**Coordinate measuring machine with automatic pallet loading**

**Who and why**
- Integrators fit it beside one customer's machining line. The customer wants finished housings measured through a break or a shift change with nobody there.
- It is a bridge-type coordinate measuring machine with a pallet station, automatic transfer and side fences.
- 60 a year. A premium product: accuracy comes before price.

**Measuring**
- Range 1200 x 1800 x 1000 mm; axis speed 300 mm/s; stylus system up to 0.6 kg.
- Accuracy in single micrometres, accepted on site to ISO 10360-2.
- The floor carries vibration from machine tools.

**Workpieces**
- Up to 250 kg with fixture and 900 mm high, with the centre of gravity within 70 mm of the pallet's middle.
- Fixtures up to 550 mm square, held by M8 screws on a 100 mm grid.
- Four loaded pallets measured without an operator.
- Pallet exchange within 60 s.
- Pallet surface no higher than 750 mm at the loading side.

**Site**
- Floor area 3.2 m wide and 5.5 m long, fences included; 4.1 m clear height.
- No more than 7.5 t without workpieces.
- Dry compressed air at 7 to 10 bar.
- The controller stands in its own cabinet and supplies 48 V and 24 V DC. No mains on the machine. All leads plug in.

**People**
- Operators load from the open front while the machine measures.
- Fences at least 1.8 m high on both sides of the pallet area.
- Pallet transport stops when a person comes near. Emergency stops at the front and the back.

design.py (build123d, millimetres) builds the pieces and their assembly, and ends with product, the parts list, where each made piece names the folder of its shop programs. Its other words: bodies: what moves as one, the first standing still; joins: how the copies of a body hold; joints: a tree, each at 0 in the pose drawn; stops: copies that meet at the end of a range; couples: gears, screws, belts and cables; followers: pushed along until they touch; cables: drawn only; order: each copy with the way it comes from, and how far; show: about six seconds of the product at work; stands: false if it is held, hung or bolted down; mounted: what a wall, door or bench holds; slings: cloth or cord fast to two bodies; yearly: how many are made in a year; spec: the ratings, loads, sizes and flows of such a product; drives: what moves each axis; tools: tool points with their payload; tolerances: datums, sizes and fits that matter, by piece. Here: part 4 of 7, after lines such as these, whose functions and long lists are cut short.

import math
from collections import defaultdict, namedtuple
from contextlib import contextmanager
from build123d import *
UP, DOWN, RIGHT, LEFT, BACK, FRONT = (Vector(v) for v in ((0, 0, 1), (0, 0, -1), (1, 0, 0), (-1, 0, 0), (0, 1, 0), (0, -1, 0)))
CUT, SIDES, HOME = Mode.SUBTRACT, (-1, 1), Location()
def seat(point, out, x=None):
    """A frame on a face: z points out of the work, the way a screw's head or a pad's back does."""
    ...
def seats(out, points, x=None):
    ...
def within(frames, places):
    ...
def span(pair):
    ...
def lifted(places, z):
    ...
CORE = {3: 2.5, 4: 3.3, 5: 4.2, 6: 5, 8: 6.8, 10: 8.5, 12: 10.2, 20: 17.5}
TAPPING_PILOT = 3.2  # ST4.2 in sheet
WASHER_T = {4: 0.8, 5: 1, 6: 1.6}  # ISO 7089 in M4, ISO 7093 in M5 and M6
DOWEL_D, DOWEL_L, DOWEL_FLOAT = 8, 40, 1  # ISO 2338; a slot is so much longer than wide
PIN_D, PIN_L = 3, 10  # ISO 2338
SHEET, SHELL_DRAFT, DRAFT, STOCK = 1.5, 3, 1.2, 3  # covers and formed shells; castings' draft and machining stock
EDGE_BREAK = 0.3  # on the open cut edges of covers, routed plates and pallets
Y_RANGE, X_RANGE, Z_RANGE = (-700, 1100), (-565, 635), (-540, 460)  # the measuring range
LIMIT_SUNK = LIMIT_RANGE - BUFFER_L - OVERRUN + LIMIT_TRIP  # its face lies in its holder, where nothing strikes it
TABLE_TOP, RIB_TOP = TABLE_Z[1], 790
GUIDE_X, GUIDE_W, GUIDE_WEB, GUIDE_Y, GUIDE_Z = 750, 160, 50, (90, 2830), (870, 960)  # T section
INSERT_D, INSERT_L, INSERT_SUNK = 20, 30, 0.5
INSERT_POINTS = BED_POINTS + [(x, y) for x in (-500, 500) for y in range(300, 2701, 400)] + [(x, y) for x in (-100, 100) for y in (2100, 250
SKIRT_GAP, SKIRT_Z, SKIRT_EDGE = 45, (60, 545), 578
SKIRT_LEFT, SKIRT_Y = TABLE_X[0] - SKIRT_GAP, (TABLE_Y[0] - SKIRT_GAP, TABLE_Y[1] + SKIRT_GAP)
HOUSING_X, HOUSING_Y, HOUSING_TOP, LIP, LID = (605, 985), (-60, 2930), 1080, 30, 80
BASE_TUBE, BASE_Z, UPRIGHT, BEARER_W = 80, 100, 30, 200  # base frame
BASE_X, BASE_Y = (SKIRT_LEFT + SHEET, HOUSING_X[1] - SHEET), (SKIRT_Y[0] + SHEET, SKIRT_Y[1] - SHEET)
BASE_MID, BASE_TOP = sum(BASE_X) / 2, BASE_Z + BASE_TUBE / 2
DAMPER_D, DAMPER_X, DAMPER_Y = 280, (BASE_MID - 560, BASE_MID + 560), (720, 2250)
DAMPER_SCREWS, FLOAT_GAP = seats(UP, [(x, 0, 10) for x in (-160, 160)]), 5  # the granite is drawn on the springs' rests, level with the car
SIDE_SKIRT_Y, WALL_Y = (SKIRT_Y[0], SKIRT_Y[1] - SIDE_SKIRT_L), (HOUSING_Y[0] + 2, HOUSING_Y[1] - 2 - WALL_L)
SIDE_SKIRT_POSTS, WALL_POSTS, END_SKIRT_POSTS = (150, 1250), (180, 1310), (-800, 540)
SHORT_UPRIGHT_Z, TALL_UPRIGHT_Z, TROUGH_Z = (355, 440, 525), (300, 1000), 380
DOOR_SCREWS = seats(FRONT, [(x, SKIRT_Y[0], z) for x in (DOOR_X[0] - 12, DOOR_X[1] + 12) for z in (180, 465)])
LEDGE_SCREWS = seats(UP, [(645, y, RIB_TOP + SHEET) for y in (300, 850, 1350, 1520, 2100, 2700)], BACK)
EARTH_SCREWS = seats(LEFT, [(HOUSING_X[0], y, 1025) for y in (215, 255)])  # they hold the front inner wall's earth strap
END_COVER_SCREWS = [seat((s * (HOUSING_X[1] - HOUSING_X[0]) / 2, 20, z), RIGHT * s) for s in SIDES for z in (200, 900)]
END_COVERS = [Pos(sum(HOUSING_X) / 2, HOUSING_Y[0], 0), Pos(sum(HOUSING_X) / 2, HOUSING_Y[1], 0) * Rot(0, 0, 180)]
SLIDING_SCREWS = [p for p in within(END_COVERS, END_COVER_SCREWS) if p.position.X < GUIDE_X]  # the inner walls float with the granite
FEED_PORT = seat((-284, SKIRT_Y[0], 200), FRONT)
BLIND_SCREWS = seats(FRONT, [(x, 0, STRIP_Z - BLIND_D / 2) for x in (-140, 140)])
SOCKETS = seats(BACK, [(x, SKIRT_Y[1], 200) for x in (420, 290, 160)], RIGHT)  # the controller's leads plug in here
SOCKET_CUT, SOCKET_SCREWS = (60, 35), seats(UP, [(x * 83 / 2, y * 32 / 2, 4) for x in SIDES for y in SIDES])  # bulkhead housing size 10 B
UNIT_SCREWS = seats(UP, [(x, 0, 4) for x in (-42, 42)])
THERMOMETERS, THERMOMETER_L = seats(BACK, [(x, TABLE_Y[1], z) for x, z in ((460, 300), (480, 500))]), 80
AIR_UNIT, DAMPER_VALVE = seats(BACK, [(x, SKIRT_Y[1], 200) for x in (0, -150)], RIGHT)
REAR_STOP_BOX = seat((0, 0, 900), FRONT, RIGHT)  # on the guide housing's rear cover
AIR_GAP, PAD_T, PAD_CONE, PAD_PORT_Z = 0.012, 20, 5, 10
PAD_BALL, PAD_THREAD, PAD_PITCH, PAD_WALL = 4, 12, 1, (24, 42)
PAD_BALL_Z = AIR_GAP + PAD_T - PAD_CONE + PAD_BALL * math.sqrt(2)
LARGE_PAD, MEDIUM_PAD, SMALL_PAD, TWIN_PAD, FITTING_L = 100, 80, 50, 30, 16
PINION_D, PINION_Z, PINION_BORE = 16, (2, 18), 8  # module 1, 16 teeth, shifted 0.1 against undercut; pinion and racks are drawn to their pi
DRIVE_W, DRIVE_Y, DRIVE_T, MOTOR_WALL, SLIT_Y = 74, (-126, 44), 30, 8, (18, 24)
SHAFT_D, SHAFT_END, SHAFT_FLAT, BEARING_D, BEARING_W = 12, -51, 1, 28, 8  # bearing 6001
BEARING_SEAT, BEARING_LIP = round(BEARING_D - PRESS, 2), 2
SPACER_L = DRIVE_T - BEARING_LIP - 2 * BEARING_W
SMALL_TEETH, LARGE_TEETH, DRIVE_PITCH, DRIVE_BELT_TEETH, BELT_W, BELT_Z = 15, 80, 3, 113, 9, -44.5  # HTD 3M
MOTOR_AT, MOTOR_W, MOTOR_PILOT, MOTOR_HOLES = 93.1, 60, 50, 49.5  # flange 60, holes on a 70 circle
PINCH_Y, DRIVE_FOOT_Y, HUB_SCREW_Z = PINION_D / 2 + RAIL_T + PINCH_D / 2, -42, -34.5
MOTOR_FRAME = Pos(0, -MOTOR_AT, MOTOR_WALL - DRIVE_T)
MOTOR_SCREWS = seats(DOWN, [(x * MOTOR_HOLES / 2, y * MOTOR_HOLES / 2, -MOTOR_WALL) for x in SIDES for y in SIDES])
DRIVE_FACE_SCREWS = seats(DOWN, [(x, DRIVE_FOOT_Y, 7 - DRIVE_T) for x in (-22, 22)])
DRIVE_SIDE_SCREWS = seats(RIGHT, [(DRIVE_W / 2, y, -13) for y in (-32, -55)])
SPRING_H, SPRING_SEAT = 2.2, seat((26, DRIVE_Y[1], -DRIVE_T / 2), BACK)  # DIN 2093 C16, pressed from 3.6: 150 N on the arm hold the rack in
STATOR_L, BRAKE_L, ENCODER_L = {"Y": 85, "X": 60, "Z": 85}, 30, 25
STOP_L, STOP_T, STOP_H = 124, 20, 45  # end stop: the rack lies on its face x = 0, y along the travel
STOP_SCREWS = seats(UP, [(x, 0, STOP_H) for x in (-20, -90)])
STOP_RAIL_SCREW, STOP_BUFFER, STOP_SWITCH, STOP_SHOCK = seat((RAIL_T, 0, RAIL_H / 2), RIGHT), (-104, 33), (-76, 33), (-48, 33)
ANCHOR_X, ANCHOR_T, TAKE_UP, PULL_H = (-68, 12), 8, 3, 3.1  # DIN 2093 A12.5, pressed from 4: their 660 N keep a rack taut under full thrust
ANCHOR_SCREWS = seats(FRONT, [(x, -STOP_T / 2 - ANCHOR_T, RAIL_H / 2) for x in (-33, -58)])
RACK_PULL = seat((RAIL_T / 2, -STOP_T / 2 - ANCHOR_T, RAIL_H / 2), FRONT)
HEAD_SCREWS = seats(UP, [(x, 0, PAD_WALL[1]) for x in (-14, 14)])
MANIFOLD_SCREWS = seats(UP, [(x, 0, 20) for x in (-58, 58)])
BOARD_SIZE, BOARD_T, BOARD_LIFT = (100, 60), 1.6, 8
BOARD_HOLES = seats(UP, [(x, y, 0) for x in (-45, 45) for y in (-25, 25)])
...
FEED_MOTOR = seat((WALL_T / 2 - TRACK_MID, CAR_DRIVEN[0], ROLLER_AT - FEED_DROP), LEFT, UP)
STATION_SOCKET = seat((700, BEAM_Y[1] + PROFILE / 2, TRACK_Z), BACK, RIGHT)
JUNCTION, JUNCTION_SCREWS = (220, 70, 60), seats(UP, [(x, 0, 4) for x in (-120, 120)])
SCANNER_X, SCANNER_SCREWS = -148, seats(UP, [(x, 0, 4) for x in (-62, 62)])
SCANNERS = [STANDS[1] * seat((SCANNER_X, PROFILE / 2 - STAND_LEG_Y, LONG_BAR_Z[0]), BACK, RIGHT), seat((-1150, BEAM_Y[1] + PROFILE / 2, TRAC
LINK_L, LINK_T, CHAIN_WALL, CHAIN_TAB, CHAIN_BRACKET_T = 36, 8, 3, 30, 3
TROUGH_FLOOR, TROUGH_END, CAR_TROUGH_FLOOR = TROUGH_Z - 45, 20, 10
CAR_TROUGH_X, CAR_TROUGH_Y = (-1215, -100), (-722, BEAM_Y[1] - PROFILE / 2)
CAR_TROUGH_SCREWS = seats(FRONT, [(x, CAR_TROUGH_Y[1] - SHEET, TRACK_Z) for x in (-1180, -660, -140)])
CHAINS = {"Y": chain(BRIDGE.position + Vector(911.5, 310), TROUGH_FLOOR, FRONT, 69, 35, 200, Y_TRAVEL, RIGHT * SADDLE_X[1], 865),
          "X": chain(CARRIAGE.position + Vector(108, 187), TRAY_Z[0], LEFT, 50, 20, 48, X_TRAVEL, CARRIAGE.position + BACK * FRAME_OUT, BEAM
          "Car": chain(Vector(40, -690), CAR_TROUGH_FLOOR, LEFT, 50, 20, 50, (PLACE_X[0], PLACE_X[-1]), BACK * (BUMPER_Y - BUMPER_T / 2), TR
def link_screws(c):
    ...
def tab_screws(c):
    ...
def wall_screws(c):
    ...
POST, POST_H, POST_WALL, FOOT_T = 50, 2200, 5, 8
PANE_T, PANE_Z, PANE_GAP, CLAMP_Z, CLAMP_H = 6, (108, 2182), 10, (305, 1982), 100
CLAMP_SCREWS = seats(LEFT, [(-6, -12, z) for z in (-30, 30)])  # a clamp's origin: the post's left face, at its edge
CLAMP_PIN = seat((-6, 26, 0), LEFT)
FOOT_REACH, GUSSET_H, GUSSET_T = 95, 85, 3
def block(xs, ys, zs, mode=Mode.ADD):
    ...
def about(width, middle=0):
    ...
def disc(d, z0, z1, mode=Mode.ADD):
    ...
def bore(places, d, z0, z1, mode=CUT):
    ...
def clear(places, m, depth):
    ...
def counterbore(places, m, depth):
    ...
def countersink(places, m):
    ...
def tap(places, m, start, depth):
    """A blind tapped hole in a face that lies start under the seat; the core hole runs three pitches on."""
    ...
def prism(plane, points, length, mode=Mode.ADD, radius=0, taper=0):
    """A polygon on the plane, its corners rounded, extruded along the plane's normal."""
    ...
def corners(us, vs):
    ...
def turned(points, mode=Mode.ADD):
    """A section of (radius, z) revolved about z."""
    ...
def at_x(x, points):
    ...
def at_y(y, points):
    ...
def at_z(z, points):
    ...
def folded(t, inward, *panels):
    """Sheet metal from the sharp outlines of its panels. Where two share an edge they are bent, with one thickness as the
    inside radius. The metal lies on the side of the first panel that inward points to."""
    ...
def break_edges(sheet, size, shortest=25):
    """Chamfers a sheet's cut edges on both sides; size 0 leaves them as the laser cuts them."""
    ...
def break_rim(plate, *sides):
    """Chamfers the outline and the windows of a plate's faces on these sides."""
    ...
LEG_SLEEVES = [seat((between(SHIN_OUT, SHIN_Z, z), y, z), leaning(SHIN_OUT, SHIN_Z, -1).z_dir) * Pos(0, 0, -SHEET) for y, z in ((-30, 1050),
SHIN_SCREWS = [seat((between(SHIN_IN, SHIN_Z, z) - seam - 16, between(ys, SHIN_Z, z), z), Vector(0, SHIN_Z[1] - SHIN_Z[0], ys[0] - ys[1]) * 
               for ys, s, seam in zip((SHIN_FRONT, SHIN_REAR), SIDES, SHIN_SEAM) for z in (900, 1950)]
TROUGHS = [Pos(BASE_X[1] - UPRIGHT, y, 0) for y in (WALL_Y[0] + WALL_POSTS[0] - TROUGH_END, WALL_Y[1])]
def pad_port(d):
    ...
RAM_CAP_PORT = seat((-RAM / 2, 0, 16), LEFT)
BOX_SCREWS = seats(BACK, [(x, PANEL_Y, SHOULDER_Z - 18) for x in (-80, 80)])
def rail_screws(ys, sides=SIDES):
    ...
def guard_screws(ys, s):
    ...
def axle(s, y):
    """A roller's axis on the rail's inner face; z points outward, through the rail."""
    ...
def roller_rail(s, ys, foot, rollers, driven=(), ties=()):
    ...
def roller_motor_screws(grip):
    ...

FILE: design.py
def make_bed_guard(broken=EDGE_BREAK):
    """Cover strip of the right rail, y from its middle; turned round it serves the left."""
    with BuildPart() as guard:
        ys, top = about(BED_Y[1] - 1 - BED_Y[0]), RAIL_TOP + SHEET
        folded(SHEET, DOWN, at_z(top, corners((TRACK_X[0], GUARD_OUT), ys)), at_x(GUARD_OUT, corners(ys, (TABLE_TOP + 4, top))))
        clear(guard_screws(GUARD_BOLTS, 1), 4, 2)
        break_edges(guard, broken)
    return guard.part


def make_car_guard(broken=EDGE_BREAK):
    with BuildPart() as guard:
        (y0, y1), top, (a, b), low = CAR_RAIL_Y, RAIL_TOP + SHEET, about(90, CAR_DRIVEN[0]), ROLLER_AT - FEED_DROP - 30
        folded(SHEET, DOWN, at_z(top, corners((-GUARD_OUT, -TRACK_X[0]), CAR_RAIL_Y)),
               at_x(-GUARD_OUT, [(y0, top), (y0, BED_TOP), (a, BED_TOP), (a, low), (b, low), (b, BED_TOP), (y1, BED_TOP), (y1, top)]))
        clear(guard_screws(CAR_GUARD_BOLTS, -1), 4, 2)
        break_edges(guard, broken)
    return guard.part


FEED_SHAFT_Z, CENTRE_DEPTH = (WHEEL_Z[0] - COLLAR_L, PULLEY_AT + PULLEY_TRACKS[1] + 6), 1.8
FEED_FLATS = (FEED_SHAFT_Z[0], WHEEL_Z[0]), (FEED_SHAFT_Z[1], PULLEY_AT + 0.5)  # each from the shaft's end to a shoulder


def make_feed_shaft():
    """z outward from the rail's inner face; the collar lies between the wheel and the first bearing."""
    with BuildPart() as shaft:
        r, (z0, z1) = (FEED_SHAFT + FEED_FIT) / 2, FEED_SHAFT_Z
        turned([(0, z0), (r - 0.4, z0), (r, z0 + 0.4), (r, WHEEL_Z[1]), (5, WHEEL_Z[1]), (5, -FLANGE_T), (r, -FLANGE_T), (r, z1 - 0.4), (r - 0.4, z1),
                (CENTRE_DEPTH * math.tan(math.radians(30)), z1), (0, z1 - CENTRE_DEPTH)])
        for zs in FEED_FLATS:
            block((FEED_SHAFT / 2 - SHAFT_FLAT, FEED_SHAFT), about(FEED_SHAFT), sorted(zs), CUT)
    return shaft.part


def gearmotor_holes(place):
    bore([place], GEARMOTOR_PILOT + 1, 0, WALL_T)
    clear(within([place], GEARMOTOR_SCREWS), 6, WALL_T)  # the play tensions the belt


def make_hanger():
    with BuildPart() as hanger:
        block(about(WALL_T, -TRACK_MID), about(80, BED_DRIVEN[0]), (BED_MOTOR.position.Z - 40, TABLE_TOP))
        gearmotor_holes(BED_MOTOR)
        tap(HANGER_SCREWS, 6, BED_T - 7, 14)
    return hanger.part


def make_apron(broken=EDGE_BREAK):
    """Covers the bed's drive under its overhang."""
    with BuildPart() as apron:
        y0, y1, zs = BED_Y[0], SKIRT_Y[0] - SHEET, (SKIRT_Z[0], TABLE_TOP - FLOAT_GAP)
        folded(SHEET, BACK, at_y(y0, corners(about(2 * APRON_HALF), zs)), *[at_x(s * APRON_HALF, corners((y0, y1), zs)) for s in SIDES],
               *[at_y(y1, corners((s * APRON_HALF, s * (APRON_HALF + APRON_FLANGE)), (zs[0], SKIRT_Z[1] - 4))) for s in SIDES])
        clear(APRON_SCREWS, 4, 2)
        bore([APRON_PORT], 30, 0, -2)
        break_edges(apron, broken)
    return apron.part


def make_conduit():
    with BuildPart() as tube:
        disc(CONDUIT_D, 0, CONDUIT_Y[1] - CONDUIT_Y[0])
        disc(CONDUIT_D - 2, 0, CONDUIT_Y[1] - CONDUIT_Y[0], CUT)
    return tube.part


def make_conduit_bush():
    with BuildPart() as bush:
        r = CONDUIT_D / 2
        turned([(r - 1.8, -8), (r - 1, -8), (r - 1, 0), (r, 0), (r, 1.5), (r - 0.8, 2), (r - 1.8, 1)])
    return bush.part


def make_clip():
    with BuildPart() as clip:
        axis = seat((0, 0, CONDUIT_D / 2 + 1), BACK)
        bore([axis], CONDUIT_D + 2, *about(12), Mode.ADD)
        block((-28, 0), about(12), (0, 2))
        bore([axis], CONDUIT_D, *about(12))
        clear([CLIP_SCREW], 5, 2)
    return clip.part


# ================================================================== station, track and car
def profile_section():
    with BuildSketch() as section:
        half = PROFILE / 2
        RectangleRounded(PROFILE, PROFILE, 3)
        slot = [(half + 1, 4), (half - 4, 4), (half - 4, 8), (half - 7, 8), (half - 12, 4)]
        with PolarLocations(0, 4):
            with Locations((0, -SLOT_AT), (0, SLOT_AT)):
                Polygon(*slot, *[(x, -y) for x, y in slot[::-1]], align=None, mode=CUT)
            Polygon((3, PROFILE_CORE), (PROFILE_CORE, 3), (25, 3), (25, 25), (3, 25), align=None, mode=CUT)
        Circle(CORE[12] / 2, mode=CUT)
    return section.sketch


def profile(z0, z1):
    extrude(Pos(0, 0, z0) * profile_section(), amount=z1 - z0)


def faces(out, zs):
    """Seats on the middle of one face of a profile that runs along z."""
    return seats(out, [out * PROFILE / 2 + UP * z for z in zs])


def tapped_ends(z0, z1, depth=34):
    bore([seat((0, 0, z0), DOWN), seat((0, 0, z1), UP)], 12, 0, -depth)


def make_stand_leg():
    with BuildPart() as leg:
        profile(*STAND_Z)
        tapped_ends(*STAND_Z, 32)
        bolts = faces(RIGHT, LONG_BAR_Z) + faces(FRONT, [CROSS_BAR_Z])
        clear(bolts, 12, PROFILE)
        countersink(bolts + faces(LEFT, LONG_BAR_Z) + faces(BACK, [CROSS_BAR_Z]), 12)
        tap(faces(FRONT, LONG_BAR_Z), 6, 0, 12)
    return leg.part


def make_bar(length, panel=False):
    with BuildPart() as bar:
        profile(*about(length))
        tapped_ends(*about(length))
        if panel:
            tap(faces(FRONT, PANEL_BOLTS) + faces(BACK, [SCANNER_X + p.position.X for p in SCANNER_SCREWS]), 6, 0, 12)
    return bar.part


def make_track_tie():
    """Either side takes a shock absorber for the car, and the top a limit switch's holder."""
    with BuildPart() as tie:
        ends = about(span(BEAM_Y) - PROFILE)
        profile(*ends)
        tapped_ends(*ends, TRACK_TIE_THREAD)
        bore(faces(RIGHT, [WAY_STOP_AT]), WAY_STOP_D, 0, -PROFILE)
        tap(faces(BACK, [WAY_STOP_AT + p.position.Y for p in HOLDER_SCREWS]), 5, 0, 12)
    return tie.part


def make_switch_holder():
    with BuildPart() as holder:
        block(HOLDER_X, about(HOLDER_W), (0, HOLDER_H))
        bore([WAY_SWITCH], 8, *(x - WAY_SWITCH.position.X for x in HOLDER_X))
        clear(HOLDER_SCREWS, 5, HOLDER_H)
    return holder.part


def make_joist():
    """Lies along the machine's y; its own +y is up."""
    with BuildPart() as joist:
        profile(*about(2 * STAND_LEG_Y + PROFILE))
        clear(faces(BACK, about(2 * STAND_LEG_Y)), 12, PROFILE)
        countersink(faces(BACK, about(2 * STAND_LEG_Y)), 12)
        clear(faces(BACK, [STANDS[0].position.Y - y for y in PURLIN_Y]), 8, PROFILE)
    return joist.part


def make_purlin(rear):
    """Lies along the machine's x; its own +y is up."""
    with BuildPart() as purlin:
        profile(*ROW_X)
        tap(faces(BACK, [x + s * TRACK_MID for x in PLACE_X for s in SIDES]), 8, 0, 17)
        tap(faces(FRONT, JOIST_X), 8, 0, 22)
        tap(faces(BACK, [x + p.position.X for x in PLACE_X for p in (BRACKET_SCREWS if rear else within([CATCH], CATCH_SCREWS))]), 6, 0, 12)
    return purlin.part


def make_place_rail(s):
    with BuildPart() as rail:
        roller_rail(s, PLACE_RAIL_Y, PURLIN_TOP, PLACE_ROLLERS, PLACE_ROLLERS[-1:] if s < 0 else (), [STOP_TIE])
        counterbore(rail_screws(PURLIN_Y, [s]), 8, 70)
        tap(guard_screws([LEDGE_BOLT_Y], s), 5, SHEET, 12)
        bore([axle(s, y) for y in SIDE_PANEL_BOLTS], 5, 0, 25)
    return rail.part


PLACE_MOTOR = seat((BRACKET_X, PLACE_ROLLERS[-1], ROLLER_AT), LEFT, UP)


def make_motor_bracket():
    with BuildPart() as bracket:
        x, ys = BRACKET_X - BRACKET_T, (PURLIN_Y[1] - 15, PLACE_ROLLERS[-1] + 24)
        folded(BRACKET_T, RIGHT, at_x(x, corners(ys, (PURLIN_TOP, RAIL_TOP))), at_z(PURLIN_TOP, corners((x, x + 62), ys)))
        bore([PLACE_MOTOR], 14.5, 0, BRACKET_T)
        clear(within([PLACE_MOTOR], roller_motor_screws(BRACKET_T)), 3, BRACKET_T)
        clear(BRACKET_SCREWS, 6, BRACKET_T)
    return bracket.part

def make_ledge(broken=EDGE_BREAK):
    """Front edge of one place."""
    with BuildPart() as ledge:
        xs, top = about(PLACE_PITCH - 5), RAIL_TOP + SHEET
        folded(SHEET, DOWN, at_z(top, corners(xs, FASCIA_Y)), at_y(FASCIA_Y[0], corners(xs, (BED_TOP, top))))
        clear(guard_screws([LEDGE_BOLT_Y], -1) + guard_screws([LEDGE_BOLT_Y], 1), 5, 2)
        bore(FASCIA_SCREWS, TAPPING_PILOT, 0, -8)
        break_edges(ledge, broken)
    return ledge.part


def make_fascia(stop=False):
    with BuildPart() as fascia:
        prism(Plane.XZ.offset(-FASCIA_Y[0]), corners(about(PLACE_PITCH - 3), FASCIA_Z), PANEL_T, radius=3)
        clear(FASCIA_SCREWS, 4, PANEL_T)
        bore(BUTTONS, 22.5, 0, -PANEL_T)
        if stop:
            clear(within([STOP_BOX], STOP_BOX_SCREWS), 4, PANEL_T)
            bore([STOP_BOX], 12.5, 0, -PANEL_T)
    return fascia.part


def make_side_panel():
    with BuildPart() as panel:
        prism(Plane.YZ, corners((FASCIA_Y[0], PLACE_RAIL_Y[1]), (FASCIA_Z[0], RAIL_TOP - 2)), PANEL_T, radius=3)
        clear(seats(RIGHT, [(PANEL_T, y, ROLLER_AT) for y in SIDE_PANEL_BOLTS]), 5, PANEL_T)
    return panel.part


STAND_PANEL_SCREWS = seats(FRONT, [(x, -STAND_LEG_Y - PROFILE / 2 - PANEL_T, z) for x in (-STAND_LEG_X, *PANEL_BOLTS, STAND_LEG_X) for z in LONG_BAR_Z])


def make_stand_panel():
    with BuildPart() as panel:
        prism(Plane.XZ.offset(STAND_LEG_Y + PROFILE / 2), corners(about(2 * STAND_LEG_X + PROFILE), PANEL_Z), PANEL_T, radius=3)
        clear(STAND_PANEL_SCREWS, 6, PANEL_T)
    return panel.part


def make_track_beam(rear):
    """Lies along the machine's x; its own +y is up and its +x points back."""
    with BuildPart() as beam:
        profile(*about(TRACK_LENGTH, TRACK_AT))
        inner, outer = (LEFT, RIGHT) if rear else (RIGHT, LEFT)
        legs, ties = faces(BACK, [TRACK_AT + x for x in TRACK_LEGS]), faces(outer, [TRACK_AT + x for x in TRACK_TIES])
        clear(legs + ties, 12, PROFILE)
        countersink(legs + ties, 12)
        tap(faces(BACK, [TRACK_AT + x for x in WAY_HOLES[::3]]), 5, 0, 13)
        tap(faces(inner, [TRACK_AT + x for x in ANCHORS_X]), 8, 0, 14)
        tap(faces(RIGHT, [STATION_SOCKET.position.X + p.position.X for p in JUNCTION_SCREWS] if rear else [RACK_AT + x for x in RACK_BOLTS]), 6, 0, 12)
        if rear:
            tap(faces(outer, [p.position.X for p in within(SCANNERS[1:], SCANNER_SCREWS)]), 6, 0, 12)
            tap(faces(inner, [p.position.X for p in CAR_TROUGH_SCREWS]), 5, 0, 12)
    return beam.part


def make_car_trough(broken=EDGE_BREAK):
    """Hangs on the rear track beam, under the car's cable chain."""
    with BuildPart() as trough:
        (y0, y1), z = CAR_TROUGH_Y, CAR_TROUGH_FLOOR
        folded(SHEET, FRONT, at_y(y1, corners(CAR_TROUGH_X, (z, TRACK_Z + 15))), at_z(z, corners(CAR_TROUGH_X, CAR_TROUGH_Y)), at_y(y0, corners(CAR_TROUGH_X, (z, z + 25))))
        clear(CAR_TROUGH_SCREWS, 5, 2)
        bore(within([CHAINS["Car"].at], tab_screws(CHAINS["Car"])), TAPPING_PILOT, 0, -6)
        break_edges(trough, broken)
    return trough.part


def make_track_leg():
    with BuildPart() as leg:
        profile(STAND_Z[0], TRACK_Z - PROFILE / 2)
        tapped_ends(STAND_Z[0], TRACK_Z - PROFILE / 2, 32)
    return leg.part


def make_anchor():
    """Floor bracket on a track beam's face y = 0; it reaches toward -y and takes an M10 anchor."""
    with BuildPart() as anchor:
        folded(4, FRONT, at_y(0, corners(about(50), (0, TRACK_TOP - 12))), at_z(0, corners(about(50), (-70, 0))))
        clear([seat((0, -4, TRACK_Z), FRONT)], 8, 4)
        clear([Pos(0, -45, 4)], 10, 4)
    return anchor.part


def way_section(length, play, mode=Mode.ADD):
    half = [(10 + play, -play), (10 + play, 8), (7.3 + play, 10), (7.3 + play, 12), (10 + play, 14), (10 + play, WAY_H + play)]
    prism(Plane.YZ.offset(-length / 2), half + [(-y, z) for y, z in half[::-1]], length, mode)


WAY_SCREWS = seats(UP, [(x, 0, 9) for x in WAY_HOLES])


def make_way():
    with BuildPart() as way:
        way_section(WAY_L, 0)
        bore(WAY_SCREWS, 6, 0, -9)  # holes of a size 20 profile rail, ISO 12090
        bore(WAY_SCREWS, 9.5, 0, 9)
    return way.part


def make_way_block():
    with BuildPart() as carriage:
        block(about(50.5), about(44), (4.6, WAY_BLOCK_H))
        block(about(77.5), about(42), (4.6, WAY_BLOCK_H - 1.5))
        way_section(80, 0.05, CUT)
        bore(CAR_BLOCK_SCREWS, 5, -WALL_T, -WALL_T - 6)
    return carriage.part


RACK_SCREWS = seats(BACK, [(x, -12, TRACK_Z) for x in RACK_BOLTS])


def make_rack():
    """Module 2 rack with a mounting flange; y = 0 is its pitch line, and a gap lies at x = 0."""
    with BuildPart() as rack:
        step, flank = math.pi * MODULE, math.tan(math.radians(20)) * MODULE
        gap = [(-step / 4 - flank - 0.05, MODULE), (-step / 4 + 1.25 * flank - 0.05, -1.25 * MODULE)]
        teeth = [(k * step + x, y) for k in range(-RACK_TEETH // 2, RACK_TEETH // 2 + 1) for x, y in gap + [(-x, y) for x, y in gap[::-1]]]
        prism(Plane.XY.offset(RACK_Z[0]), teeth + [(teeth[-1][0], -22), (teeth[0][0], -22)], RACK_Z[1] - RACK_Z[0])
        block((teeth[0][0], teeth[-1][0]), (-22, -12), (TRACK_Z - 12, RACK_Z[0]))
        clear(RACK_SCREWS, 6, 10)
    return rack.part


def make_pinion():
    """In the gearmotor's frame; a tooth points along +y, into the rack."""
    with BuildPart() as pinion:
        r, pressure = MODULE * PINION_TEETH / 2, math.radians(20)
        involute = lambda a: math.tan(a) - a
        half = lambda q: math.pi / (2 * PINION_TEETH) + involute(pressure) - involute(math.acos(min(1, r * math.cos(pressure) / q)))
        flank = [(q, half(q)) for q in (r - 1.25 * MODULE, r * math.cos(pressure), r - 0.3 * MODULE, r, r + MODULE / 2, r + MODULE)]
        tooth = [(q, -a) for q, a in flank] + flank[::-1]
        outline = [(q * math.cos(a + 2 * math.pi * k / PINION_TEETH), q * math.sin(a + 2 * math.pi * k / PINION_TEETH)) for k in range(PINION_TEETH) for q, a in tooth]
        top = CAR_MOTOR.position.Z - RACK_Z[1]
        prism(Plane.XY.offset(top), outline, RACK_Z[1] - RACK_Z[0])
        disc(28, top - 14, top)
        disc(16, 0, 100, CUT)
        block((-10.3, 0), about(5.02), (0, 100), CUT)  # DIN 6885
        bore([seat((0, 0, top - 7), RIGHT)], 6, 0, 15)
    return pinion.part


def make_car_floor():
    with BuildPart() as floor:
        top = Plane.XY.offset(CAR_Z + WALL_T)
        prism(top, corners(about(2 * TRACK_MID + WALL_T), CAR_Y), -WALL_T, radius=3)
        prism(top, corners(about(380), (-930, -660)), -WALL_T, CUT, radius=30)
        break_rim(floor, UP)
        clear(within(CAR_BLOCKS, CAR_BLOCK_SCREWS), 5, WALL_T)
        clear(CAR_WALL_SCREWS + BUMPER_SCREWS, 8, WALL_T)
        bore([CAR_MOTOR], 50.1, 0, WALL_T)
        clear(within([CAR_MOTOR], CAR_MOTOR_SCREWS), 6, WALL_T)
    return floor.part


def make_car_wall(s):
    with BuildPart() as wall:
        face = Plane.YZ.offset(s * TRACK_MID - WALL_T / 2)
        prism(face, corners(CAR_WALL_Y, (CAR_Z + WALL_T, BED_TOP)), WALL_T)
        for y in (-440, -720, -960):
            prism(face, corners(about(100, y), (400, 520)), WALL_T, CUT, radius=12)
        break_rim(wall, RIGHT * s)
        if s < 0:
            gearmotor_holes(FEED_MOTOR)
        tap(rail_screws(CAR_RAIL_BOLTS, [s]), 8, RAIL_TOP - 9 - BED_TOP, 21)
        tap([p for p in CAR_WALL_SCREWS if p.position.X * s > 0], 8, WALL_T, 22)
        clear(CAR_TIE_SCREWS, 8, WALL_T)
    return wall.part


def make_car_tie():
    with BuildPart() as tie:
        length = 2 * TRACK_MID - WALL_T
        block(about(CAR_TIE), about(CAR_TIE), about(length))
        tap([seat((0, 0, s * length / 2), UP * s) for s in SIDES], 8, 0, 22)
        tap(seats(BACK, [(0, CAR_TIE / 2, CATCH_X + p.position.X) for p in CATCH_SCREWS]), 6, 0, 12)
    return tie.part


def make_bumper():
    """Hangs under the car; its ends trip the limit switches and meet the shock absorbers on the track's ties."""
    with BuildPart() as bumper:
        block(about(BUMPER_L), about(BUMPER_T, BUMPER_Y), (CAR_Z - 90, CAR_Z))
        tap(BUMPER_SCREWS, 8, WALL_T, 22)
        tap(within([CHAINS["Car"].at], wall_screws(CHAINS["Car"])), 5, CHAIN_BRACKET_T, 11)
    return bumper.part


# ================================================================== fence
def clamp_places(s):
    """On a post, for the pane behind it (1) or before it (-1)."""
    return [Pos(-POST / 2, s * POST / 2, z) * Rot(90 - 90 * s, 0, 0) for z in CLAMP_Z]


def make_post():
    with BuildPart() as post:
        prism(Plane.XY.offset(FOOT_T), corners(about(POST), about(POST)), POST_H - FOOT_T - 3, radius=POST_WALL + 1)
        prism(Plane.XY, corners(about(POST - 2 * POST_WALL), about(POST - 2 * POST_WALL)), POST_H, CUT, radius=1)
        bore(within(clamp_places(-1) + clamp_places(1), CLAMP_SCREWS), 5, -6, -7 - POST_WALL)
    return post.part


def make_post_cap():
    with BuildPart() as cap:
        prism(Plane.XY, corners(about(POST), about(POST)), -3, radius=POST_WALL + 1)
        plug = about(POST - 2 * POST_WALL + 0.1)  # 0.1 tight in the tube
        prism(Plane.XY, corners(plug, plug), -16, radius=2)
        block(about(34), about(34), (-16, -3), CUT)
    return cap.part


def make_post_foot():
    """+x points into the cell; the holes take M10 anchors."""
    with BuildPart() as foot:
        with BuildSketch():
            with Locations(((FOOT_REACH - POST / 2 - 5) / 2, 0)):
                RectangleRounded(FOOT_REACH + POST / 2 + 5, POST + 10, 4)
            with Locations((-POST / 2, 0)):
                SlotOverall(90, 36)
            SlotOverall(130, 36, rotation=90)
        extrude(amount=FOOT_T)
        clear([Pos(x, y, FOOT_T) for x, y in ((-52, 0), (0, -47), (0, 47), (FOOT_REACH - 20, -17), (FOOT_REACH - 20, 17))], 10, FOOT_T)
        clear([Pos(0, 0, FOOT_T)], 10, FOOT_T)  # vent
    return foot.part


def make_gusset():
    with BuildPart() as gusset:
        prism(Plane.XY, [(0, 0), (FOOT_REACH - POST / 2 - 4, 0), (FOOT_REACH - POST / 2 - 4, 14), (8, GUSSET_H), (0, GUSSET_H)], GUSSET_T)
    return gusset.part


CLAMP_SECTION = [(-6, -24), (0, -24), (0, 2), (PANE_T + 8.2, 2), (PANE_T + 8.2, 40), (PANE_T + 0.2, 40), (PANE_T + 0.2, 8), (0, 8), (0, 40), (-6, 40)]


def make_clamp():
    with BuildPart() as clamp:
        prism(Plane.XY.offset(-CLAMP_H / 2), CLAMP_SECTION, CLAMP_H)
        clear(CLAMP_SCREWS + [CLAMP_PIN], 5, 6)
        bore([CLAMP_PIN], 5, -7, -22)
    return clamp.part


def make_pane(span):
    """Between two posts whose centres lie at y = 0 and y = span."""
    with BuildPart() as pane:
        prism(Plane.YZ.offset(0.1 - POST / 2), corners((POST / 2 + PANE_GAP, span - POST / 2 - PANE_GAP), PANE_Z), PANE_T, radius=3)
        bore(within(clamp_places(1) + within([Pos(0, span, 0)], clamp_places(-1)), [CLAMP_PIN]), 6.5, 0, -20)
    return pane.part


# ================================================================== assembly: each copy's place, body, join and step, in the order of work
# Set screws, roller studs, cover posts and the screws on the disc springs go in with medium thread lock, the balance rod's ball and nut with high-strength thread lock.
# A way stop's collar is set on the bench with high-strength thread lock, then turns the absorber into its tie with medium thread lock.
AT, BODIES, JOINS, ORDER, JOINTS, COUPLES, FOLLOWERS = defaultdict(list), defaultdict(list), [], [], [], [], []
BENCH, MOVING, CATCHES = [ORDER], ["frame"], {}


def xyz(v):
    return [round(c, 4) for c in Vector(v)]


def out_of(place):
    return Plane(place).z_dir


@contextmanager
def body(name):
    MOVING.append(name)
    yield
    MOVING.pop()


@contextmanager
def aside(*path):
    """What is fitted inside is built on the bench, then brought in as a group."""
    BENCH.append([])
    yield
    steps = BENCH.pop()
    name = next(s["put"][0] for s in steps if "put" in s).lstrip("@") + " group"
    BENCH[-1].append({"group": name, "steps": steps})
    step(["@" + name], *path)


def step(names, *path):
    """The path leads from the place outward."""
    moves = {"path": [xyz(move) for move in path]} if path[1:] else {"from": xyz(path[0].normalized()), "travel": round(path[0].length)} if path else {}
    BENCH[-1].append({"put": names, **moves})


def copy(name, place, moving=None):
    AT[name].append(place)
    BODIES[moving or MOVING[-1]].append(f"{name}-{len(AT[name])}")
    return f"{name}-{len(AT[name])}"


def fit(name, places, *path, **joins):
    """One step for each way in. A number as the path is a move along the copy's own z; joins name what it is joined to."""
    places = places if isinstance(places, list) else [places]
    names, ways = [copy(name, p) for p in places], defaultdict(list)
    for n, p in zip(names, places):
        ways[tuple(tuple(xyz(m if isinstance(m, Vector) else out_of(p) * m)) for m in path)].append(n)
        JOINS.extend([n, other, how] for how, others in joins.items() for other in ([others] if isinstance(others, str) else others))
    for way, group in ways.items():
        step(group, *map(Vector, way))
    return names[0] if len(names) == 1 else names


def screws(kind, m, length, places, *path):
    return fit(f"{kind} screw M{m}x{length}", places, length + 3, *path)


def washered(kind, m, length, places):
    """Screws that bear on plastic, or on the rim of a wide hole."""
    fit(f"Washer M{m}", places, 5)
    screws(kind, m, length, lifted(places, WASHER_T[m]))


def tapping(places):
    fit("Tapping screw", places, 12)


def fit_dowels(places, casting, travel, second="Dowel"):
    for name, place in zip(("Dowel", second), lifted(places, -DOWEL_L)):
        fit(name, place, travel, press=casting)


def unit(parts, *path):
    """The parts of one bought unit: (name, place, body)."""
    names = [copy(*part) for part in parts]
    step(names, *path)
    return names


def slide(name, on, moves, at, axis, travel, **more):
    JOINTS.append({"name": name, "type": "slide", "on": on, "moves": moves, "at": xyz(at), "axis": xyz(axis), "range": list(travel), **more})


def hinge(name, on, place):
    JOINTS.append({"name": name, "type": "hinge", "on": on, "moves": name, "at": xyz(place.position), "axis": xyz(out_of(place))})


def fit_belt(name, a, b, z, follows, drive, pulleys, turn=1):
    """Round the pulleys on the axes a and b, at z along a; turn = -1 lays it the other way up."""
    belt = copy(name, seat(a.position + out_of(a) * z, out_of(a) * turn, (b.position - a.position).normalized()))
    BENCH[-1].append({"put": [belt], "in_place": "wound"})
    COUPLES.append({"follows": follows, "drive": drive, "between": pulleys, "belt": belt})
    return belt


def fit_pads(size, places, way):
    """A pad slides in between its guide and its holder, from way(place); its screw then sets the air gap, and the nut locks it."""
    name, d = size
    for place in places:
        with aside(way(place)):
            fit(name, place * Pos(0, 0, AIR_GAP))
            fit("Air fitting", place * Pos(0, 0, AIR_GAP) * pad_port(d), 8)
    fit("Pad screw", lifted(places, PAD_BALL_Z), 30)
    fit("Nut M12x1", lifted(places, PAD_WALL[1]), 20)


LARGE, MEDIUM, SMALL, TWIN = ("Large pad", LARGE_PAD), ("Medium pad", MEDIUM_PAD), ("Small pad", SMALL_PAD), ("Twin pad", TWIN_PAD)
RAM_PAD_SIZES = SMALL, TWIN, TWIN, SMALL, SMALL


def along_port(length):
    return lambda place: Plane(place).x_dir * length


def along_beam(place):
    x = place.position.X - CARRIAGE_X
    return RIGHT * math.copysign(FRAME_W / 2 + MEDIUM_PAD - abs(x), x)


def fit_limit(switch, wall):
    fit("Limit switch", switch * Pos(0, 0, -LIMIT_SUNK), -40)
    fit("Nut M8x1", switch * Pos(0, 0, -wall - 4), -35)


def fit_stops(stops, axis, start, *path):
    """The two end stops of an axis, and the rack between them."""
    for stop, other in (stops, stops[::-1]):
        s = math.copysign(1, (other.position - stop.position).dot(Plane(stop).y_dir))
        buffer, switch, shock = (stop * seat((x, s * STOP_T / 2, z), BACK * s) for x, z in (STOP_BUFFER, STOP_SWITCH, STOP_SHOCK))
        with aside(UP * 60):
            fit("End stop", stop)
            fit_limit(switch, STOP_T)
            if axis == "Y":
                fit("Shock absorber", shock, -40)
                fit("Nut M12x1", shock * Pos(0, 0, -STOP_T - 6), -35)
            else:
                fit("Buffer", buffer, 12)
    screws("Cap", 6, 55, within(stops, STOP_SCREWS))
    near, far = stops[start], stops[1 - start]
    fit(f"{axis} rack", near, *path)
    screws("Cap", 6, 16, far * STOP_RAIL_SCREW)
    fit("Rack anchor", near, Plane(near).y_dir * -50)
    screws("Cap", 6, 20, within([near], ANCHOR_SCREWS))
    fit("Rack springs", near * RACK_PULL, 10)
    screws("Cap", 6, 25, near * RACK_PULL * Pos(0, 0, PULL_H))


def fit_scale(axis, place, carrier):
    holder, _ = unit([(f"{axis} scale holder", place), (f"{axis} scale", place)], out_of(place) * 20)
    JOINS.append([holder, carrier, "glue"])


def lay_chain(name, moving, *path):
    c = CHAINS[name]
    unit([(f"{name} chain", c.at), (f"{name} chain end", c.at, moving)], *path or [UP * (2 * c.r + 40)])
    tapping(within([c.at], tab_screws(c)))


def fit_chain_bracket(name):
    c = CHAINS[name]
    fit(f"{name} chain bracket", c.at, out_of(c.at * wall_screws(c)[0]) * 30)
    screws("Button", 5, 12, within([c.at], wall_screws(c)))


def hitch_chain(name):
    screws("Button", 5, 10, within([CHAINS[name].at], link_screws(CHAINS[name])))


def fit_head(place, *path):
    fit("Read head", place, -30)
    screws("Cap", 4, 25, within([place], HEAD_SCREWS), *path)


def fit_manifold(place):
    fit("Manifold", place, 30)
    screws("Cap", 4, 30, within([place], MANIFOLD_SCREWS))


def fit_board(place):
    fit("Pillar M3x8", within([place], BOARD_HOLES), 10)
    fit("Axis board", place * Pos(0, 0, BOARD_LIFT), 20)
    screws("Cap", 3, 6, within([place], lifted(BOARD_HOLES, BOARD_LIFT + BOARD_T)))


def fit_pulley(name, place, shaft, m, z, *path):
    pulley = fit(name, place, *path)
    fit(f"Set screw M{m}x5", place * seat((shaft / 2 - SHAFT_FLAT + 5, 0, z), RIGHT), 12)
    return pulley


def encoder_place(axis):
    """In a drive's frame; the Z motor carries its brake under it, and its socket is turned to look up."""
    return MOTOR_FRAME * (Pos(0, 0, STATOR_L[axis] + BRAKE_L) * Rot(0, 0, 180) if axis == "Z" else Pos(0, 0, STATOR_L[axis]))


def fit_bearing(name, place, moving, way):
    """Gives its outer and its inner ring."""
    return unit([(f"{name} outer ring", place), (f"{name} inner ring", place, moving)], out_of(place) * way)


def fit_shaft(name, place, moving, housing, way, bearing, near, far):
    """The near bearing is pressed onto the shaft on the bench. A stepped ram then presses both home, with the anvil under the far bearing's inner ring.
    near: that bearing's place and its way onto the shaft; far: the rings that are in the housing already."""
    with aside(out_of(place) * way):
        with body(moving):
            shaft = fit(name, place)
        rings = fit_bearing(bearing, near[0], moving, near[1])
    for outer, inner in (far, rings):
        JOINS.extend([[outer, housing, "press"], [shaft, inner, "press"]])
    return shaft


def fit_drive(axis, frame, *path):
    """Built on the bench: with a pinion and its back-up roller for X and Y, with a belt pulley and a brake for Z."""
    shaft_body, rotor_body, motor = f"{axis} shaft", f"{axis} rotor", frame * MOTOR_FRAME
    with aside(*path):
        housing = fit("Drive housing", frame)
        far = fit_bearing("Bearing", frame * Pos(0, 0, BEARING_LIP - DRIVE_T), shaft_body, DRIVE_T + 2)
        fit("Bearing spacer", frame * Pos(0, 0, -BEARING_W - SPACER_L), 25)
        shaft = fit_shaft("Drive shaft", frame, shaft_body, housing, 60, "Bearing", (frame * Pos(0, 0, -BEARING_W), SHAFT_END - 4), far)
        with body(shaft_body):
            wheel = fit("Z pulley", frame, 25, press=shaft) if axis == "Z" else fit("Axis pinion", frame * Pos(0, 0, PINION_Z[0]), 20, press=shaft)
            large = fit_pulley("Large pulley", frame, SHAFT_D, 4, HUB_SCREW_Z, -30)
        if axis != "Z":
            fit("Back-up roller", frame * Pos(0, PINCH_Y, 0), 30)
            fit("Disc springs", frame * SPRING_SEAT, 10)
            screws("Cap", 8, 40, frame * SPRING_SEAT * Pos(0, 0, SPRING_H))
        brake = [("Z brake", motor * Pos(0, 0, STATOR_L[axis]))] if axis == "Z" else []
        unit([(f"{axis} stator", motor), (f"{axis} rotor", motor, rotor_body), *brake, (f"{axis} encoder", frame * encoder_place(axis))], out_of(frame) * 60)
        washered("Cap", 4, 16, within([motor], MOTOR_SCREWS))
        with body(rotor_body):
            small = fit_pulley("Small pulley", frame * Pos(0, -MOTOR_AT, 0), 8, 4, HUB_SCREW_Z, -30)
        fit_belt("Drive belt", frame, frame * Pos(0, -MOTOR_AT, 0), BELT_Z, rotor_body, shaft_body, [small, large])
    hinge(shaft_body, MOVING[-1], frame)
    hinge(rotor_body, MOVING[-1], motor)
    return wheel


def fit_rack_drive(axis, frame, forward, *path):
    """forward: the way it runs along its rack when the axis counts up."""
    pinion = fit_drive(axis, frame, *path)
    screws("Cap", 6, 35, within([frame], DRIVE_FACE_SCREWS))
    COUPLES.append({"follows": f"{axis} shaft", "drive": axis, "ratio": forward.dot(Plane(frame).x_dir) * 360 / (math.pi * PINION_D), "between": [pinion, f"{axis} rack-1"], "unit": True})


def fit_stop_box(place, wall):
    unit([("Stop box", place), ("Stop knob", place)], out_of(place) * 30)
    tapping(within([place], lifted(STOP_BOX_SCREWS, wall - PANEL_T)))


def fit_scanner(place):
    fit("Safety scanner", place, 30)
    screws("Cap", 6, 12, within([place], SCANNER_SCREWS))


def along_x(x, y, z):
    return seat((x, y, z), RIGHT, BACK)


def along_y(x, y, z):
    return seat((x, y, z), FRONT, RIGHT)


# ------------------------------------------------------------------ base, granite and Y guide
LONG_TUBE_X = BASE_X[0] + BASE_TUBE / 2, BASE_X[1] - BASE_TUBE / 2
mounts = fit("Wedge mount", [Pos(x, y, 0) * Rot(0, 0, a) * Pos(60, 0, 0) for x, a in zip(LONG_TUBE_X, (0, 180)) for y in DAMPER_Y])
with aside(UP * 100):
    sides = [fit("Long base tube", along_y(LONG_TUBE_X[0], BASE_Y[1], BASE_Z))]
    across = fit("Cross base tube", [along_x(BASE_X[0] + BASE_TUBE, y - s * BASE_TUBE / 2, BASE_Z) for y, s in zip(BASE_Y, SIDES)], UP * 100, weld=sides)
    across += fit("Bearer", [along_x(BASE_X[0] + BASE_TUBE, y, BASE_Z) for y in DAMPER_Y], UP * 100, weld=sides)
    sides.append(fit("Long base tube", along_y(LONG_TUBE_X[1], BASE_Y[1], BASE_Z), UP * 100, weld=across))
    fit("Short upright", [Pos(BASE_X[0] + UPRIGHT / 2, y + p, BASE_TOP) * Rot(0, 0, -90) for y in SIDE_SKIRT_Y for p in SIDE_SKIRT_POSTS], UP * 50, weld=sides[0])
    for y, s, tube in zip(BASE_Y, SIDES, across):
        fit("Short upright", [Pos(x, y - s * UPRIGHT / 2, BASE_TOP) * Rot(0, 0, 90 + 90 * s) for x in END_SKIRT_POSTS], UP * 50, weld=tube)
    fit("Tall upright", [Pos(BASE_X[1] - UPRIGHT / 2, y + p, BASE_TOP) * Rot(0, 0, 90) for y in WALL_Y for p in WALL_POSTS], UP * 50, weld=sides[1])
JOINS += [[sides[k // 2], mount, "rests"] for k, mount in enumerate(mounts)]
DAMPERS = [Pos(x, y, BASE_TOP) for x in DAMPER_X for y in DAMPER_Y]
dampers = fit("Air damper", DAMPERS, UP * 130)
screws("Cap", 8, 20, within(DAMPERS, DAMPER_SCREWS))
fit("Cable trough", TROUGHS, LEFT * 100)
screws("Button", 4, 8, seats(LEFT, [(TROUGHS[0].position.X - SHEET, y + p, TROUGH_Z) for y in WALL_Y for p in WALL_POSTS]))
lay_chain("Y", "bridge")
fit("Granite table", HOME, UP * 900, rests=dampers)
fit("Table insert", [Pos(x, y, TABLE_TOP - INSERT_SUNK) for x, y in INSERT_POINTS], 35, glue="Granite table-1")
fit("Temperature probe", THERMOMETERS, THERMOMETER_L + 5, glue="Granite table-1")
fit("Y guide", HOME, UP * 300, glue="Granite table-1")
fit_scale("Y", BRIDGE * Pos(0, sum(Y_RANGE) / 2, 0) * Y_HEAD, "Y guide-1")

# ------------------------------------------------------------------ bridge
with body("bridge"):
    on_bridge = lambda places: within([BRIDGE], places)
    with aside(BACK * 2100):  # the pads under the guide lie on their screws, which are turned back meanwhile
        fit("Saddle", BRIDGE)
        fit_head(BRIDGE * Y_HEAD, DECK_TOP - DECK_Z[1])
        fit_manifold(BRIDGE * Y_MANIFOLD)
        fit("Strip bracket", on_bridge(STRIP_BRACKETS), 30)
        screws("Button", 5, 10, on_bridge(within(STRIP_BRACKETS, STRIP_BRACKET_SCREWS)))
        fit("Cable bush 30", BRIDGE * STRIP_BRACKETS[1] * STRIP_BRACKET_PORT, 8, press="Strip bracket-2")
        fit("Keeper", on_bridge(KEEPERS), DOWN * 20)
        screws("Cap", 8, 35, on_bridge(within(KEEPERS, KEEPER_SCREWS)))
        fit_pads(SMALL, on_bridge(UNDER_PADS), lambda place: UP * 30)
        fit_chain_bracket("Y")
    hitch_chain("Y")
    fit_pads(LARGE, on_bridge(TOP_PADS), along_port(-130))
    fit_pads(MEDIUM, on_bridge(SIDE_PADS), along_port(-130))
    with body("frame"):
        fit_stops(Y_STOPS, "Y", 0, BACK * 1900)
    fit_rack_drive("Y", BRIDGE * Y_DRIVE, BACK, UP * 150)
    with aside(UP * 250):
        fit("Column", BRIDGE)
        fit_board(BRIDGE * BRIDGE_BOARD)
    fit_dowels(on_bridge(COLUMN_FOOT_DOWELS), "Column-1", 100, "Diamond pin")
    screws("Cap", 10, 35, on_bridge(COLUMN_FOOT_SCREWS), RIGHT * 60)
    with aside(UP * 300):
        fit("Crossbeam", BRIDGE)
        fit_scale("X", CARRIAGE * Pos(sum(X_RANGE) / 2, 0, 0) * X_HEAD, "Crossbeam-1")
        fit_stops(on_bridge(X_STOPS), "X", 1, UP * 60)
    fit_dowels(on_bridge(COLUMN_HEAD_DOWELS), "Column-1", 180)
    screws("Cap", 12, 40, on_bridge(COLUMN_HEAD_SCREWS), RIGHT * 140)
    with aside(DOWN * 130):
        fit("Beam tray", BRIDGE)
        fit("Cable bush 30", BRIDGE * TRAY_PORT, 8, press="Beam tray-1")
    with aside(LEFT * 200):
        fit("Leg", BRIDGE)
        fit("Foot", BRIDGE * Pos(FOOT), RIGHT * 100)
        screws("Cap", 10, 45, on_bridge(FOOT_SCREWS))
    fit_dowels(on_bridge(LEG_DOWELS), "Leg-1", DOWEL_L + 3)
    screws("Cap", 12, 45, on_bridge(LEG_SCREWS))
    fit_pads(LARGE, [BRIDGE * FOOT_PAD], along_port(130))
    screws("Button", 5, 10, on_bridge(TRAY_SCREWS), UP * 50, FRONT * 250)

# ------------------------------------------------------------------ carriage and ram
RAM_AT = CARRIAGE * Pos(0, RAM_Y, 0)
RAM_TOP, ADAPTER = (RAM_AT * Pos(0, 0, z) for z in RAM_Z[::-1])
PROBE = ADAPTER * Pos(0, 0, -ADAPTER_T)
with body("carriage"):
    on_carriage = lambda places: within([CARRIAGE], places)
    with aside(FRONT * 300):
        fit("Carriage", CARRIAGE)
        fit_head(CARRIAGE * Z_HEAD)
        fit_manifold(CARRIAGE * Z_MANIFOLD)
        fit_board(CARRIAGE * CARRIAGE_BOARD)
        fit("Ram guide", on_carriage(Z_BLOCKS), FRONT * 30)
        screws("Cap", 6, 30, on_carriage(within(Z_BLOCKS, BLOCK_SCREWS)))
        fit("Buffer", CARRIAGE * Z_BLOCKS[1] * BLOCK_BUFFER, 12)
        fit_limit(CARRIAGE * Z_BLOCKS[1] * BLOCK_SWITCH, BLOCK_T)
        with body("ram"), aside(UP * 1050):
            fit("Ram", RAM_AT)
            fit_scale("Z", CARRIAGE * Pos(0, 0, Z_SCALE_AT - Z_HEAD.position.Z) * Z_HEAD, "Ram-1")
        for block_at, inward in zip(Z_BLOCKS, (UP, DOWN)):
            for size, (at, side) in zip(RAM_PAD_SIZES, RAM_PADS):
                fit_pads(size, [CARRIAGE * block_at * seat(at, side, inward)], along_port(70))
        with body("ram"), aside(UP * (TUBE_L + 20)):
            cap = fit("Ram cap", RAM_TOP)
            fit("Rod bush", RAM_TOP * Pos(0, 0, RAM_CAP_T - ROD_BUSH[1]), 10, press=cap)
            fit("Air fitting", RAM_TOP * RAM_CAP_PORT, 8)
            with body("carriage"):
                fit("Balance rod", RAM_AT * Pos(0, 0, PISTON_Z), DOWN * 600)
                fit("Ball piston", RAM_AT * Pos(0, 0, PISTON_Z), DOWN * 20)
            fit("Balance tube", RAM_TOP * Pos(0, 0, TUBE_IN), DOWN * 640, glue=cap)
        with body("ram"):
            screws("Cap", 5, 30, within([RAM_TOP], RAM_CAP_SCREWS))
            with aside(DOWN * 30):
                adapter = fit("Probe adapter", ADAPTER)
                fit("Clocking pin", within([ADAPTER], lifted(CLOCK_PINS, PIN_OUT - PIN_L)), 12, press=adapter)
                fit("Clocking pin", PROBE * CLOCK_PINS[0] * Pos(0, 0, -PIN_OUT), -12, press=adapter)
            screws("Cap", 5, 20, within([ADAPTER], ADAPTER_SCREWS))
        fit("Mast", CARRIAGE * Pos(MAST_X, MAST_Y, MAST_FOOT), BACK * 100)
        screws("Cap", 8, 80, on_carriage(MAST_SCREWS))
        with aside(UP * 100):
            fit("Mast head", CARRIAGE)
            fit("Buffer", CARRIAGE * HEAD_BUFFER, 12)
            fit_limit(CARRIAGE * HEAD_SWITCH, MAST_HEAD_T)
            fit("Pillar M6x40", on_carriage(HANGER_POSTS), 15)
        screws("Cap", 8, 35, on_carriage(MAST_HEAD_SCREWS))
        hanger = fit("Rod hanger", CARRIAGE, UP * 25)
        screws("Button", 6, 16, on_carriage(lifted(HANGER_POSTS, CAP_POST + HANGER_T)))
        fit("Nut M3", RAM_AT * Pos(0, 0, HANGER_TOP + BALL_SEAT_H), 15, rests=fit("Ball seat", RAM_AT * Pos(0, 0, HANGER_TOP), 15, rests=hanger))
    fit_pads(MEDIUM, on_carriage(X_FRAME_PADS), along_beam)
    with aside(BACK * 120):
        fit("Back plate", CARRIAGE)
        fit_head(CARRIAGE * X_HEAD)
        fit_manifold(CARRIAGE * X_MANIFOLD)
        fit_chain_bracket("X")
    screws("Cap", 6, 30, on_carriage(BACK_PLATE_SCREWS))
    with body("bridge"):
        lay_chain("X", "carriage", BACK * 25, LEFT * 120, UP * 450)
    hitch_chain("X")
    fit_pads(MEDIUM, on_carriage(X_BACK_PADS), along_beam)
    fit_rack_drive("X", CARRIAGE * X_DRIVE, RIGHT, UP * 120)
    fit("Drive foot", CARRIAGE, UP * 30)
    pulley = fit_drive("Z", CARRIAGE * Z_DRIVE, UP * 150)
    screws("Cap", 8, 100, within([CARRIAGE * Z_DRIVE], DRIVE_SIDE_SCREWS))
    with aside(UP * 60):
        fit("Idler post", CARRIAGE)
        idler = unit([("Idler stud", CARRIAGE * Z_IDLER), ("Idler pulley", CARRIAGE * Z_IDLER, "Z idler")], RIGHT * 40)[1]
        fit("Nut M10", CARRIAGE * IDLER_STUD * Pos(0, 0, -POST_T - 8.4), -20)
    screws("Cap", 6, 55, on_carriage(POST_SCREWS))
    hinge("Z idler", "carriage", CARRIAGE * Z_IDLER)
    belt = fit_belt("Z belt", CARRIAGE * Z_DRIVE, CARRIAGE * Z_IDLER, Z_BELT_AT, "Z idler", "Z shaft", [idler, pulley])
    COUPLES.append({"follows": "Z shaft", "drive": "Z", "ratio": -360 / (Z_TEETH * Z_PITCH), "between": [pulley, cap], "belt": belt})
with body("ram"):
    fit("Belt clamp", RAM_TOP, BACK * 12, LEFT * 60)
    screws("Cap", 4, 25, within([RAM_TOP], BELT_CLAMP_SCREWS))
    unit([(name, PROBE) for name in ("Probe head", "Probe cover", "Probe ring", "Stylus plate")], DOWN * 30)
    fit("Cone screw", within([ADAPTER], CONE_SCREWS), 15)
    fit("Stylus", PROBE * Pos(0, 0, -PROBE_L - 52), -12)

# ------------------------------------------------------------------ covers
with body("bridge"):
    fit("Right bellows frame", BRIDGE, LEFT * 10, UP * 420)
    screws("Button", 5, 10, on_bridge(END_FRAME_SCREWS))
    fit("Pillar M6x40", on_bridge(CAP_POSTS), 15)
    fit("Left bellows frame", BRIDGE, LEFT * 50)
    fit("Pillar M6x40", on_bridge(lifted(CAP_POSTS, CAP_POST + SHEET)), 15)
    fit("End cap", BRIDGE, LEFT * 60)
    washered("Button", 6, 12, on_bridge(lifted(CAP_POSTS, 2 * CAP_POST + SHEET + CAP_T)))
    tapping(on_bridge(CAP_SCREWS))
    fit("Cover post", on_bridge(LEG_SLEEVES), SLEEVE_L)
    fit("Leg cover", BRIDGE, LEFT * 260)
    screws("Button", 5, 10, on_bridge(lifted(LEG_SLEEVES, SHEET)))
    fit("Leg liner", BRIDGE, RIGHT * 160)
    tapping(on_bridge(SHIN_SCREWS))
    fit("Pillar M6x180", on_bridge(LINER_POSTS), 15)
    fit("Column liner", BRIDGE, LEFT * 190)
    screws("Button", 6, 10, on_bridge(lifted(LINER_POSTS, LINER_GAP + SHEET)))
with body("carriage"):
    fit("Chin plate", CARRIAGE, FRONT * 2, DOWN * 200)
    screws("Button", 5, 10, on_carriage(CHIN_PLATE_SCREWS))
    fit("Pillar M6x115", on_carriage(PANEL_POSTS), 15)
    with aside(BACK * 120):
        fit("Back panel", CARRIAGE)
        with aside(FRONT * 100):
            fit("Back box", CARRIAGE)
            fit("Balance regulator", CARRIAGE * REGULATOR, -30)
            fit("Nut M12x1", CARRIAGE * REGULATOR, 25)
            fit("Balance gauge", CARRIAGE * GAUGE, 20)
            fit("Nut M12x1", CARRIAGE * GAUGE * Pos(0, 0, -SHEET - 6), -20)
        tapping(on_carriage(BOX_SCREWS))
    screws("Button", 6, 10, on_carriage(lifted(PANEL_POSTS, PANEL_POST + SHEET)))
    fit("Cover post", on_carriage(LID_SLEEVES + SHELL_SLEEVES), 30)
    for side, s in zip(("Left", "Right"), SIDES):
        fit(f"{side} shoulder", CARRIAGE, RIGHT * 60 * s)
        fit(f"{side} tower half", CARRIAGE, RIGHT * 180 * s)
    tapping(on_carriage(SIDE_SCREWS + SHOULDER_SCREWS))
    fit("Tower shell", CARRIAGE, FRONT * 250)
    screws("Button", 5, 10, on_carriage(lifted(LID_SLEEVES, SHEET)))
    washered("Button", 5, 10, on_carriage(lifted(SHELL_SLEEVES, SHELL_T)))
    tapping(on_carriage(CHIN_SCREWS))
BELLOWS_X = (CAP_RIM + SHEET, CARRIAGE_X - SHOULDER_HALF), (CARRIAGE_X + SHOULDER_HALF, BEAM_X[1] - SHEET)
with body("bridge"):
    for side, xs in zip(("Left", "Right"), BELLOWS_X):
        fit(f"{side} bellows", BRIDGE * Pos(xs[0], 0, 0), UP * 400, glue=[f"{side} bellows frame-1", f"{side} shoulder-1"])  # hook-and-loop tape
    fit("Column cover", BRIDGE, RIGHT * 320)
    screws("Button", 5, 10, on_bridge(COLUMN_COVER_SCREWS))

STRIP_Y = (HOUSING_Y[0] + 45, BRIDGE.position.Y + STRIP_BRACKETS[0].position.Y - 4), (BRIDGE.position.Y + STRIP_BRACKETS[1].position.Y + 4, HOUSING_Y[1] - 45)
with aside(LEFT * 45):
    fit("Front inner wall", HOME)
    screws("Button", 4, 8, EARTH_SCREWS)
    fit("Nut M4", lifted(EARTH_SCREWS, -SHEET - 3.2), -10)
fit("Rear inner wall", HOME, LEFT * 45)
screws("Button", 5, 12, LEDGE_SCREWS)
for k, (end, cover) in enumerate(zip(("Front", "Rear"), END_COVERS)):
    with aside(Plane(cover).y_dir * -100):
        fit("Stop end cover" if k else "Housing end cover", cover)
        if k:
            fit_stop_box(cover * REAR_STOP_BOX, SHEET)
        unit([("Strip roller", cover), (f"{end} strip", Pos(0, STRIP_Y[k][0], 0))], Plane(cover).y_dir * 100)
        screws("Button", 5, 10, within([cover], BLIND_SCREWS))
    JOINS += [[f"{end} strip-1", f"Strip {other}-{k + 1}", "glue"] for other in ("bracket", "roller")]  # hook-and-loop tape on the bracket, wound on the roller
fit("Outer wall", [Pos(HOUSING_X[1], y, 0) for y in WALL_Y], RIGHT * 50)
screws("Button", 4, 8, seats(RIGHT, [(HOUSING_X[1], y + p, z) for y in WALL_Y for p in WALL_POSTS for z in TALL_UPRIGHT_Z]))
for end, y in zip(("Front", "Rear"), SIDE_SKIRT_Y):
    fit(f"{end} side skirt", Pos(SKIRT_LEFT, y, 0), LEFT * 60)
screws("Button", 4, 8, seats(LEFT, [(SKIRT_LEFT, y + p, z) for y in SIDE_SKIRT_Y for p in SIDE_SKIRT_POSTS for z in SHORT_UPRIGHT_Z[::2]]))
with aside(FRONT * 250):
    fit("Front skirt", HOME)
    fit("Service door", HOME, BACK * 20)
    tapping(DOOR_SCREWS)
    fit("Cable bush 50", FEED_PORT, 8, press="Front skirt-1")
    fit("Lift valve", VALVE, 20)
    tapping(within([VALVE], UNIT_SCREWS))
with aside(BACK * 100):
    fit("Rear skirt", HOME)
    fit("Controller socket", SOCKETS, 20)
    fit("Air service unit", AIR_UNIT, 20)
    fit("Damper valve", DAMPER_VALVE, 20)
    tapping(within(SOCKETS, SOCKET_SCREWS) + within([AIR_UNIT, DAMPER_VALVE], UNIT_SCREWS))
screws("Button", 4, 8, [seat((x, y, z), BACK * s) for y, s in zip(SKIRT_Y, SIDES) for x in END_SKIRT_POSTS for z in SHORT_UPRIGHT_Z])
fit("Slide bush", lifted(SLIDING_SCREWS, 0.3), 5)
tapping(lifted(SLIDING_SCREWS, 1.3) + [p for p in within(END_COVERS, END_COVER_SCREWS) if p.position.X > GUIDE_X])


# ------------------------------------------------------------------ pallet feed on the table
def fit_rollers(s, ys, driven, frame=HOME):
    fit("Track roller", [frame * axle(s, y) * Rot(180, 0, 0) for y in ys if s > 0 or y not in driven], 26)


def fit_gearmotor(kind, place, name, length, m, holes):
    unit([(f"{kind} gearmotor", place), (f"{kind} gearmotor shaft", place, name)], out_of(place) * -70)
    screws("Cap", m, length, within([place], holes))
    hinge(name, MOVING[-1], place)


def fit_rail_bearing(place, rail, name):
    outer, inner = fit_bearing("Roller bearing", place, name, -8)
    JOINS.append([outer, rail, "press"])
    return inner


def fit_wheel(axle_at, way):
    place = axle_at * Pos(0, 0, WHEEL_Z[0])
    tyre = unit([("Wheel hub", place), ("Wheel tyre", place)], out_of(place) * way)[1]
    fit("Set screw M4x5", place * seat((FEED_SHAFT / 2 - SHAFT_FLAT + 5, 0, -COLLAR_L / 2), RIGHT), 12)
    return tyre


def fit_roller_motor(place, name, grip, length, bearing, axle_at, way):
    """Its shaft slips into a bearing in the rail, next to the wheel, with a bearing retainer that can be undone."""
    fit_gearmotor("Roller", place, name, length, 3, roller_motor_screws(grip))
    JOINS.append([f"Roller gearmotor shaft-{len(AT['Roller gearmotor'])}", bearing, "glue"])
    with body(name):
        fit_wheel(axle_at, way)
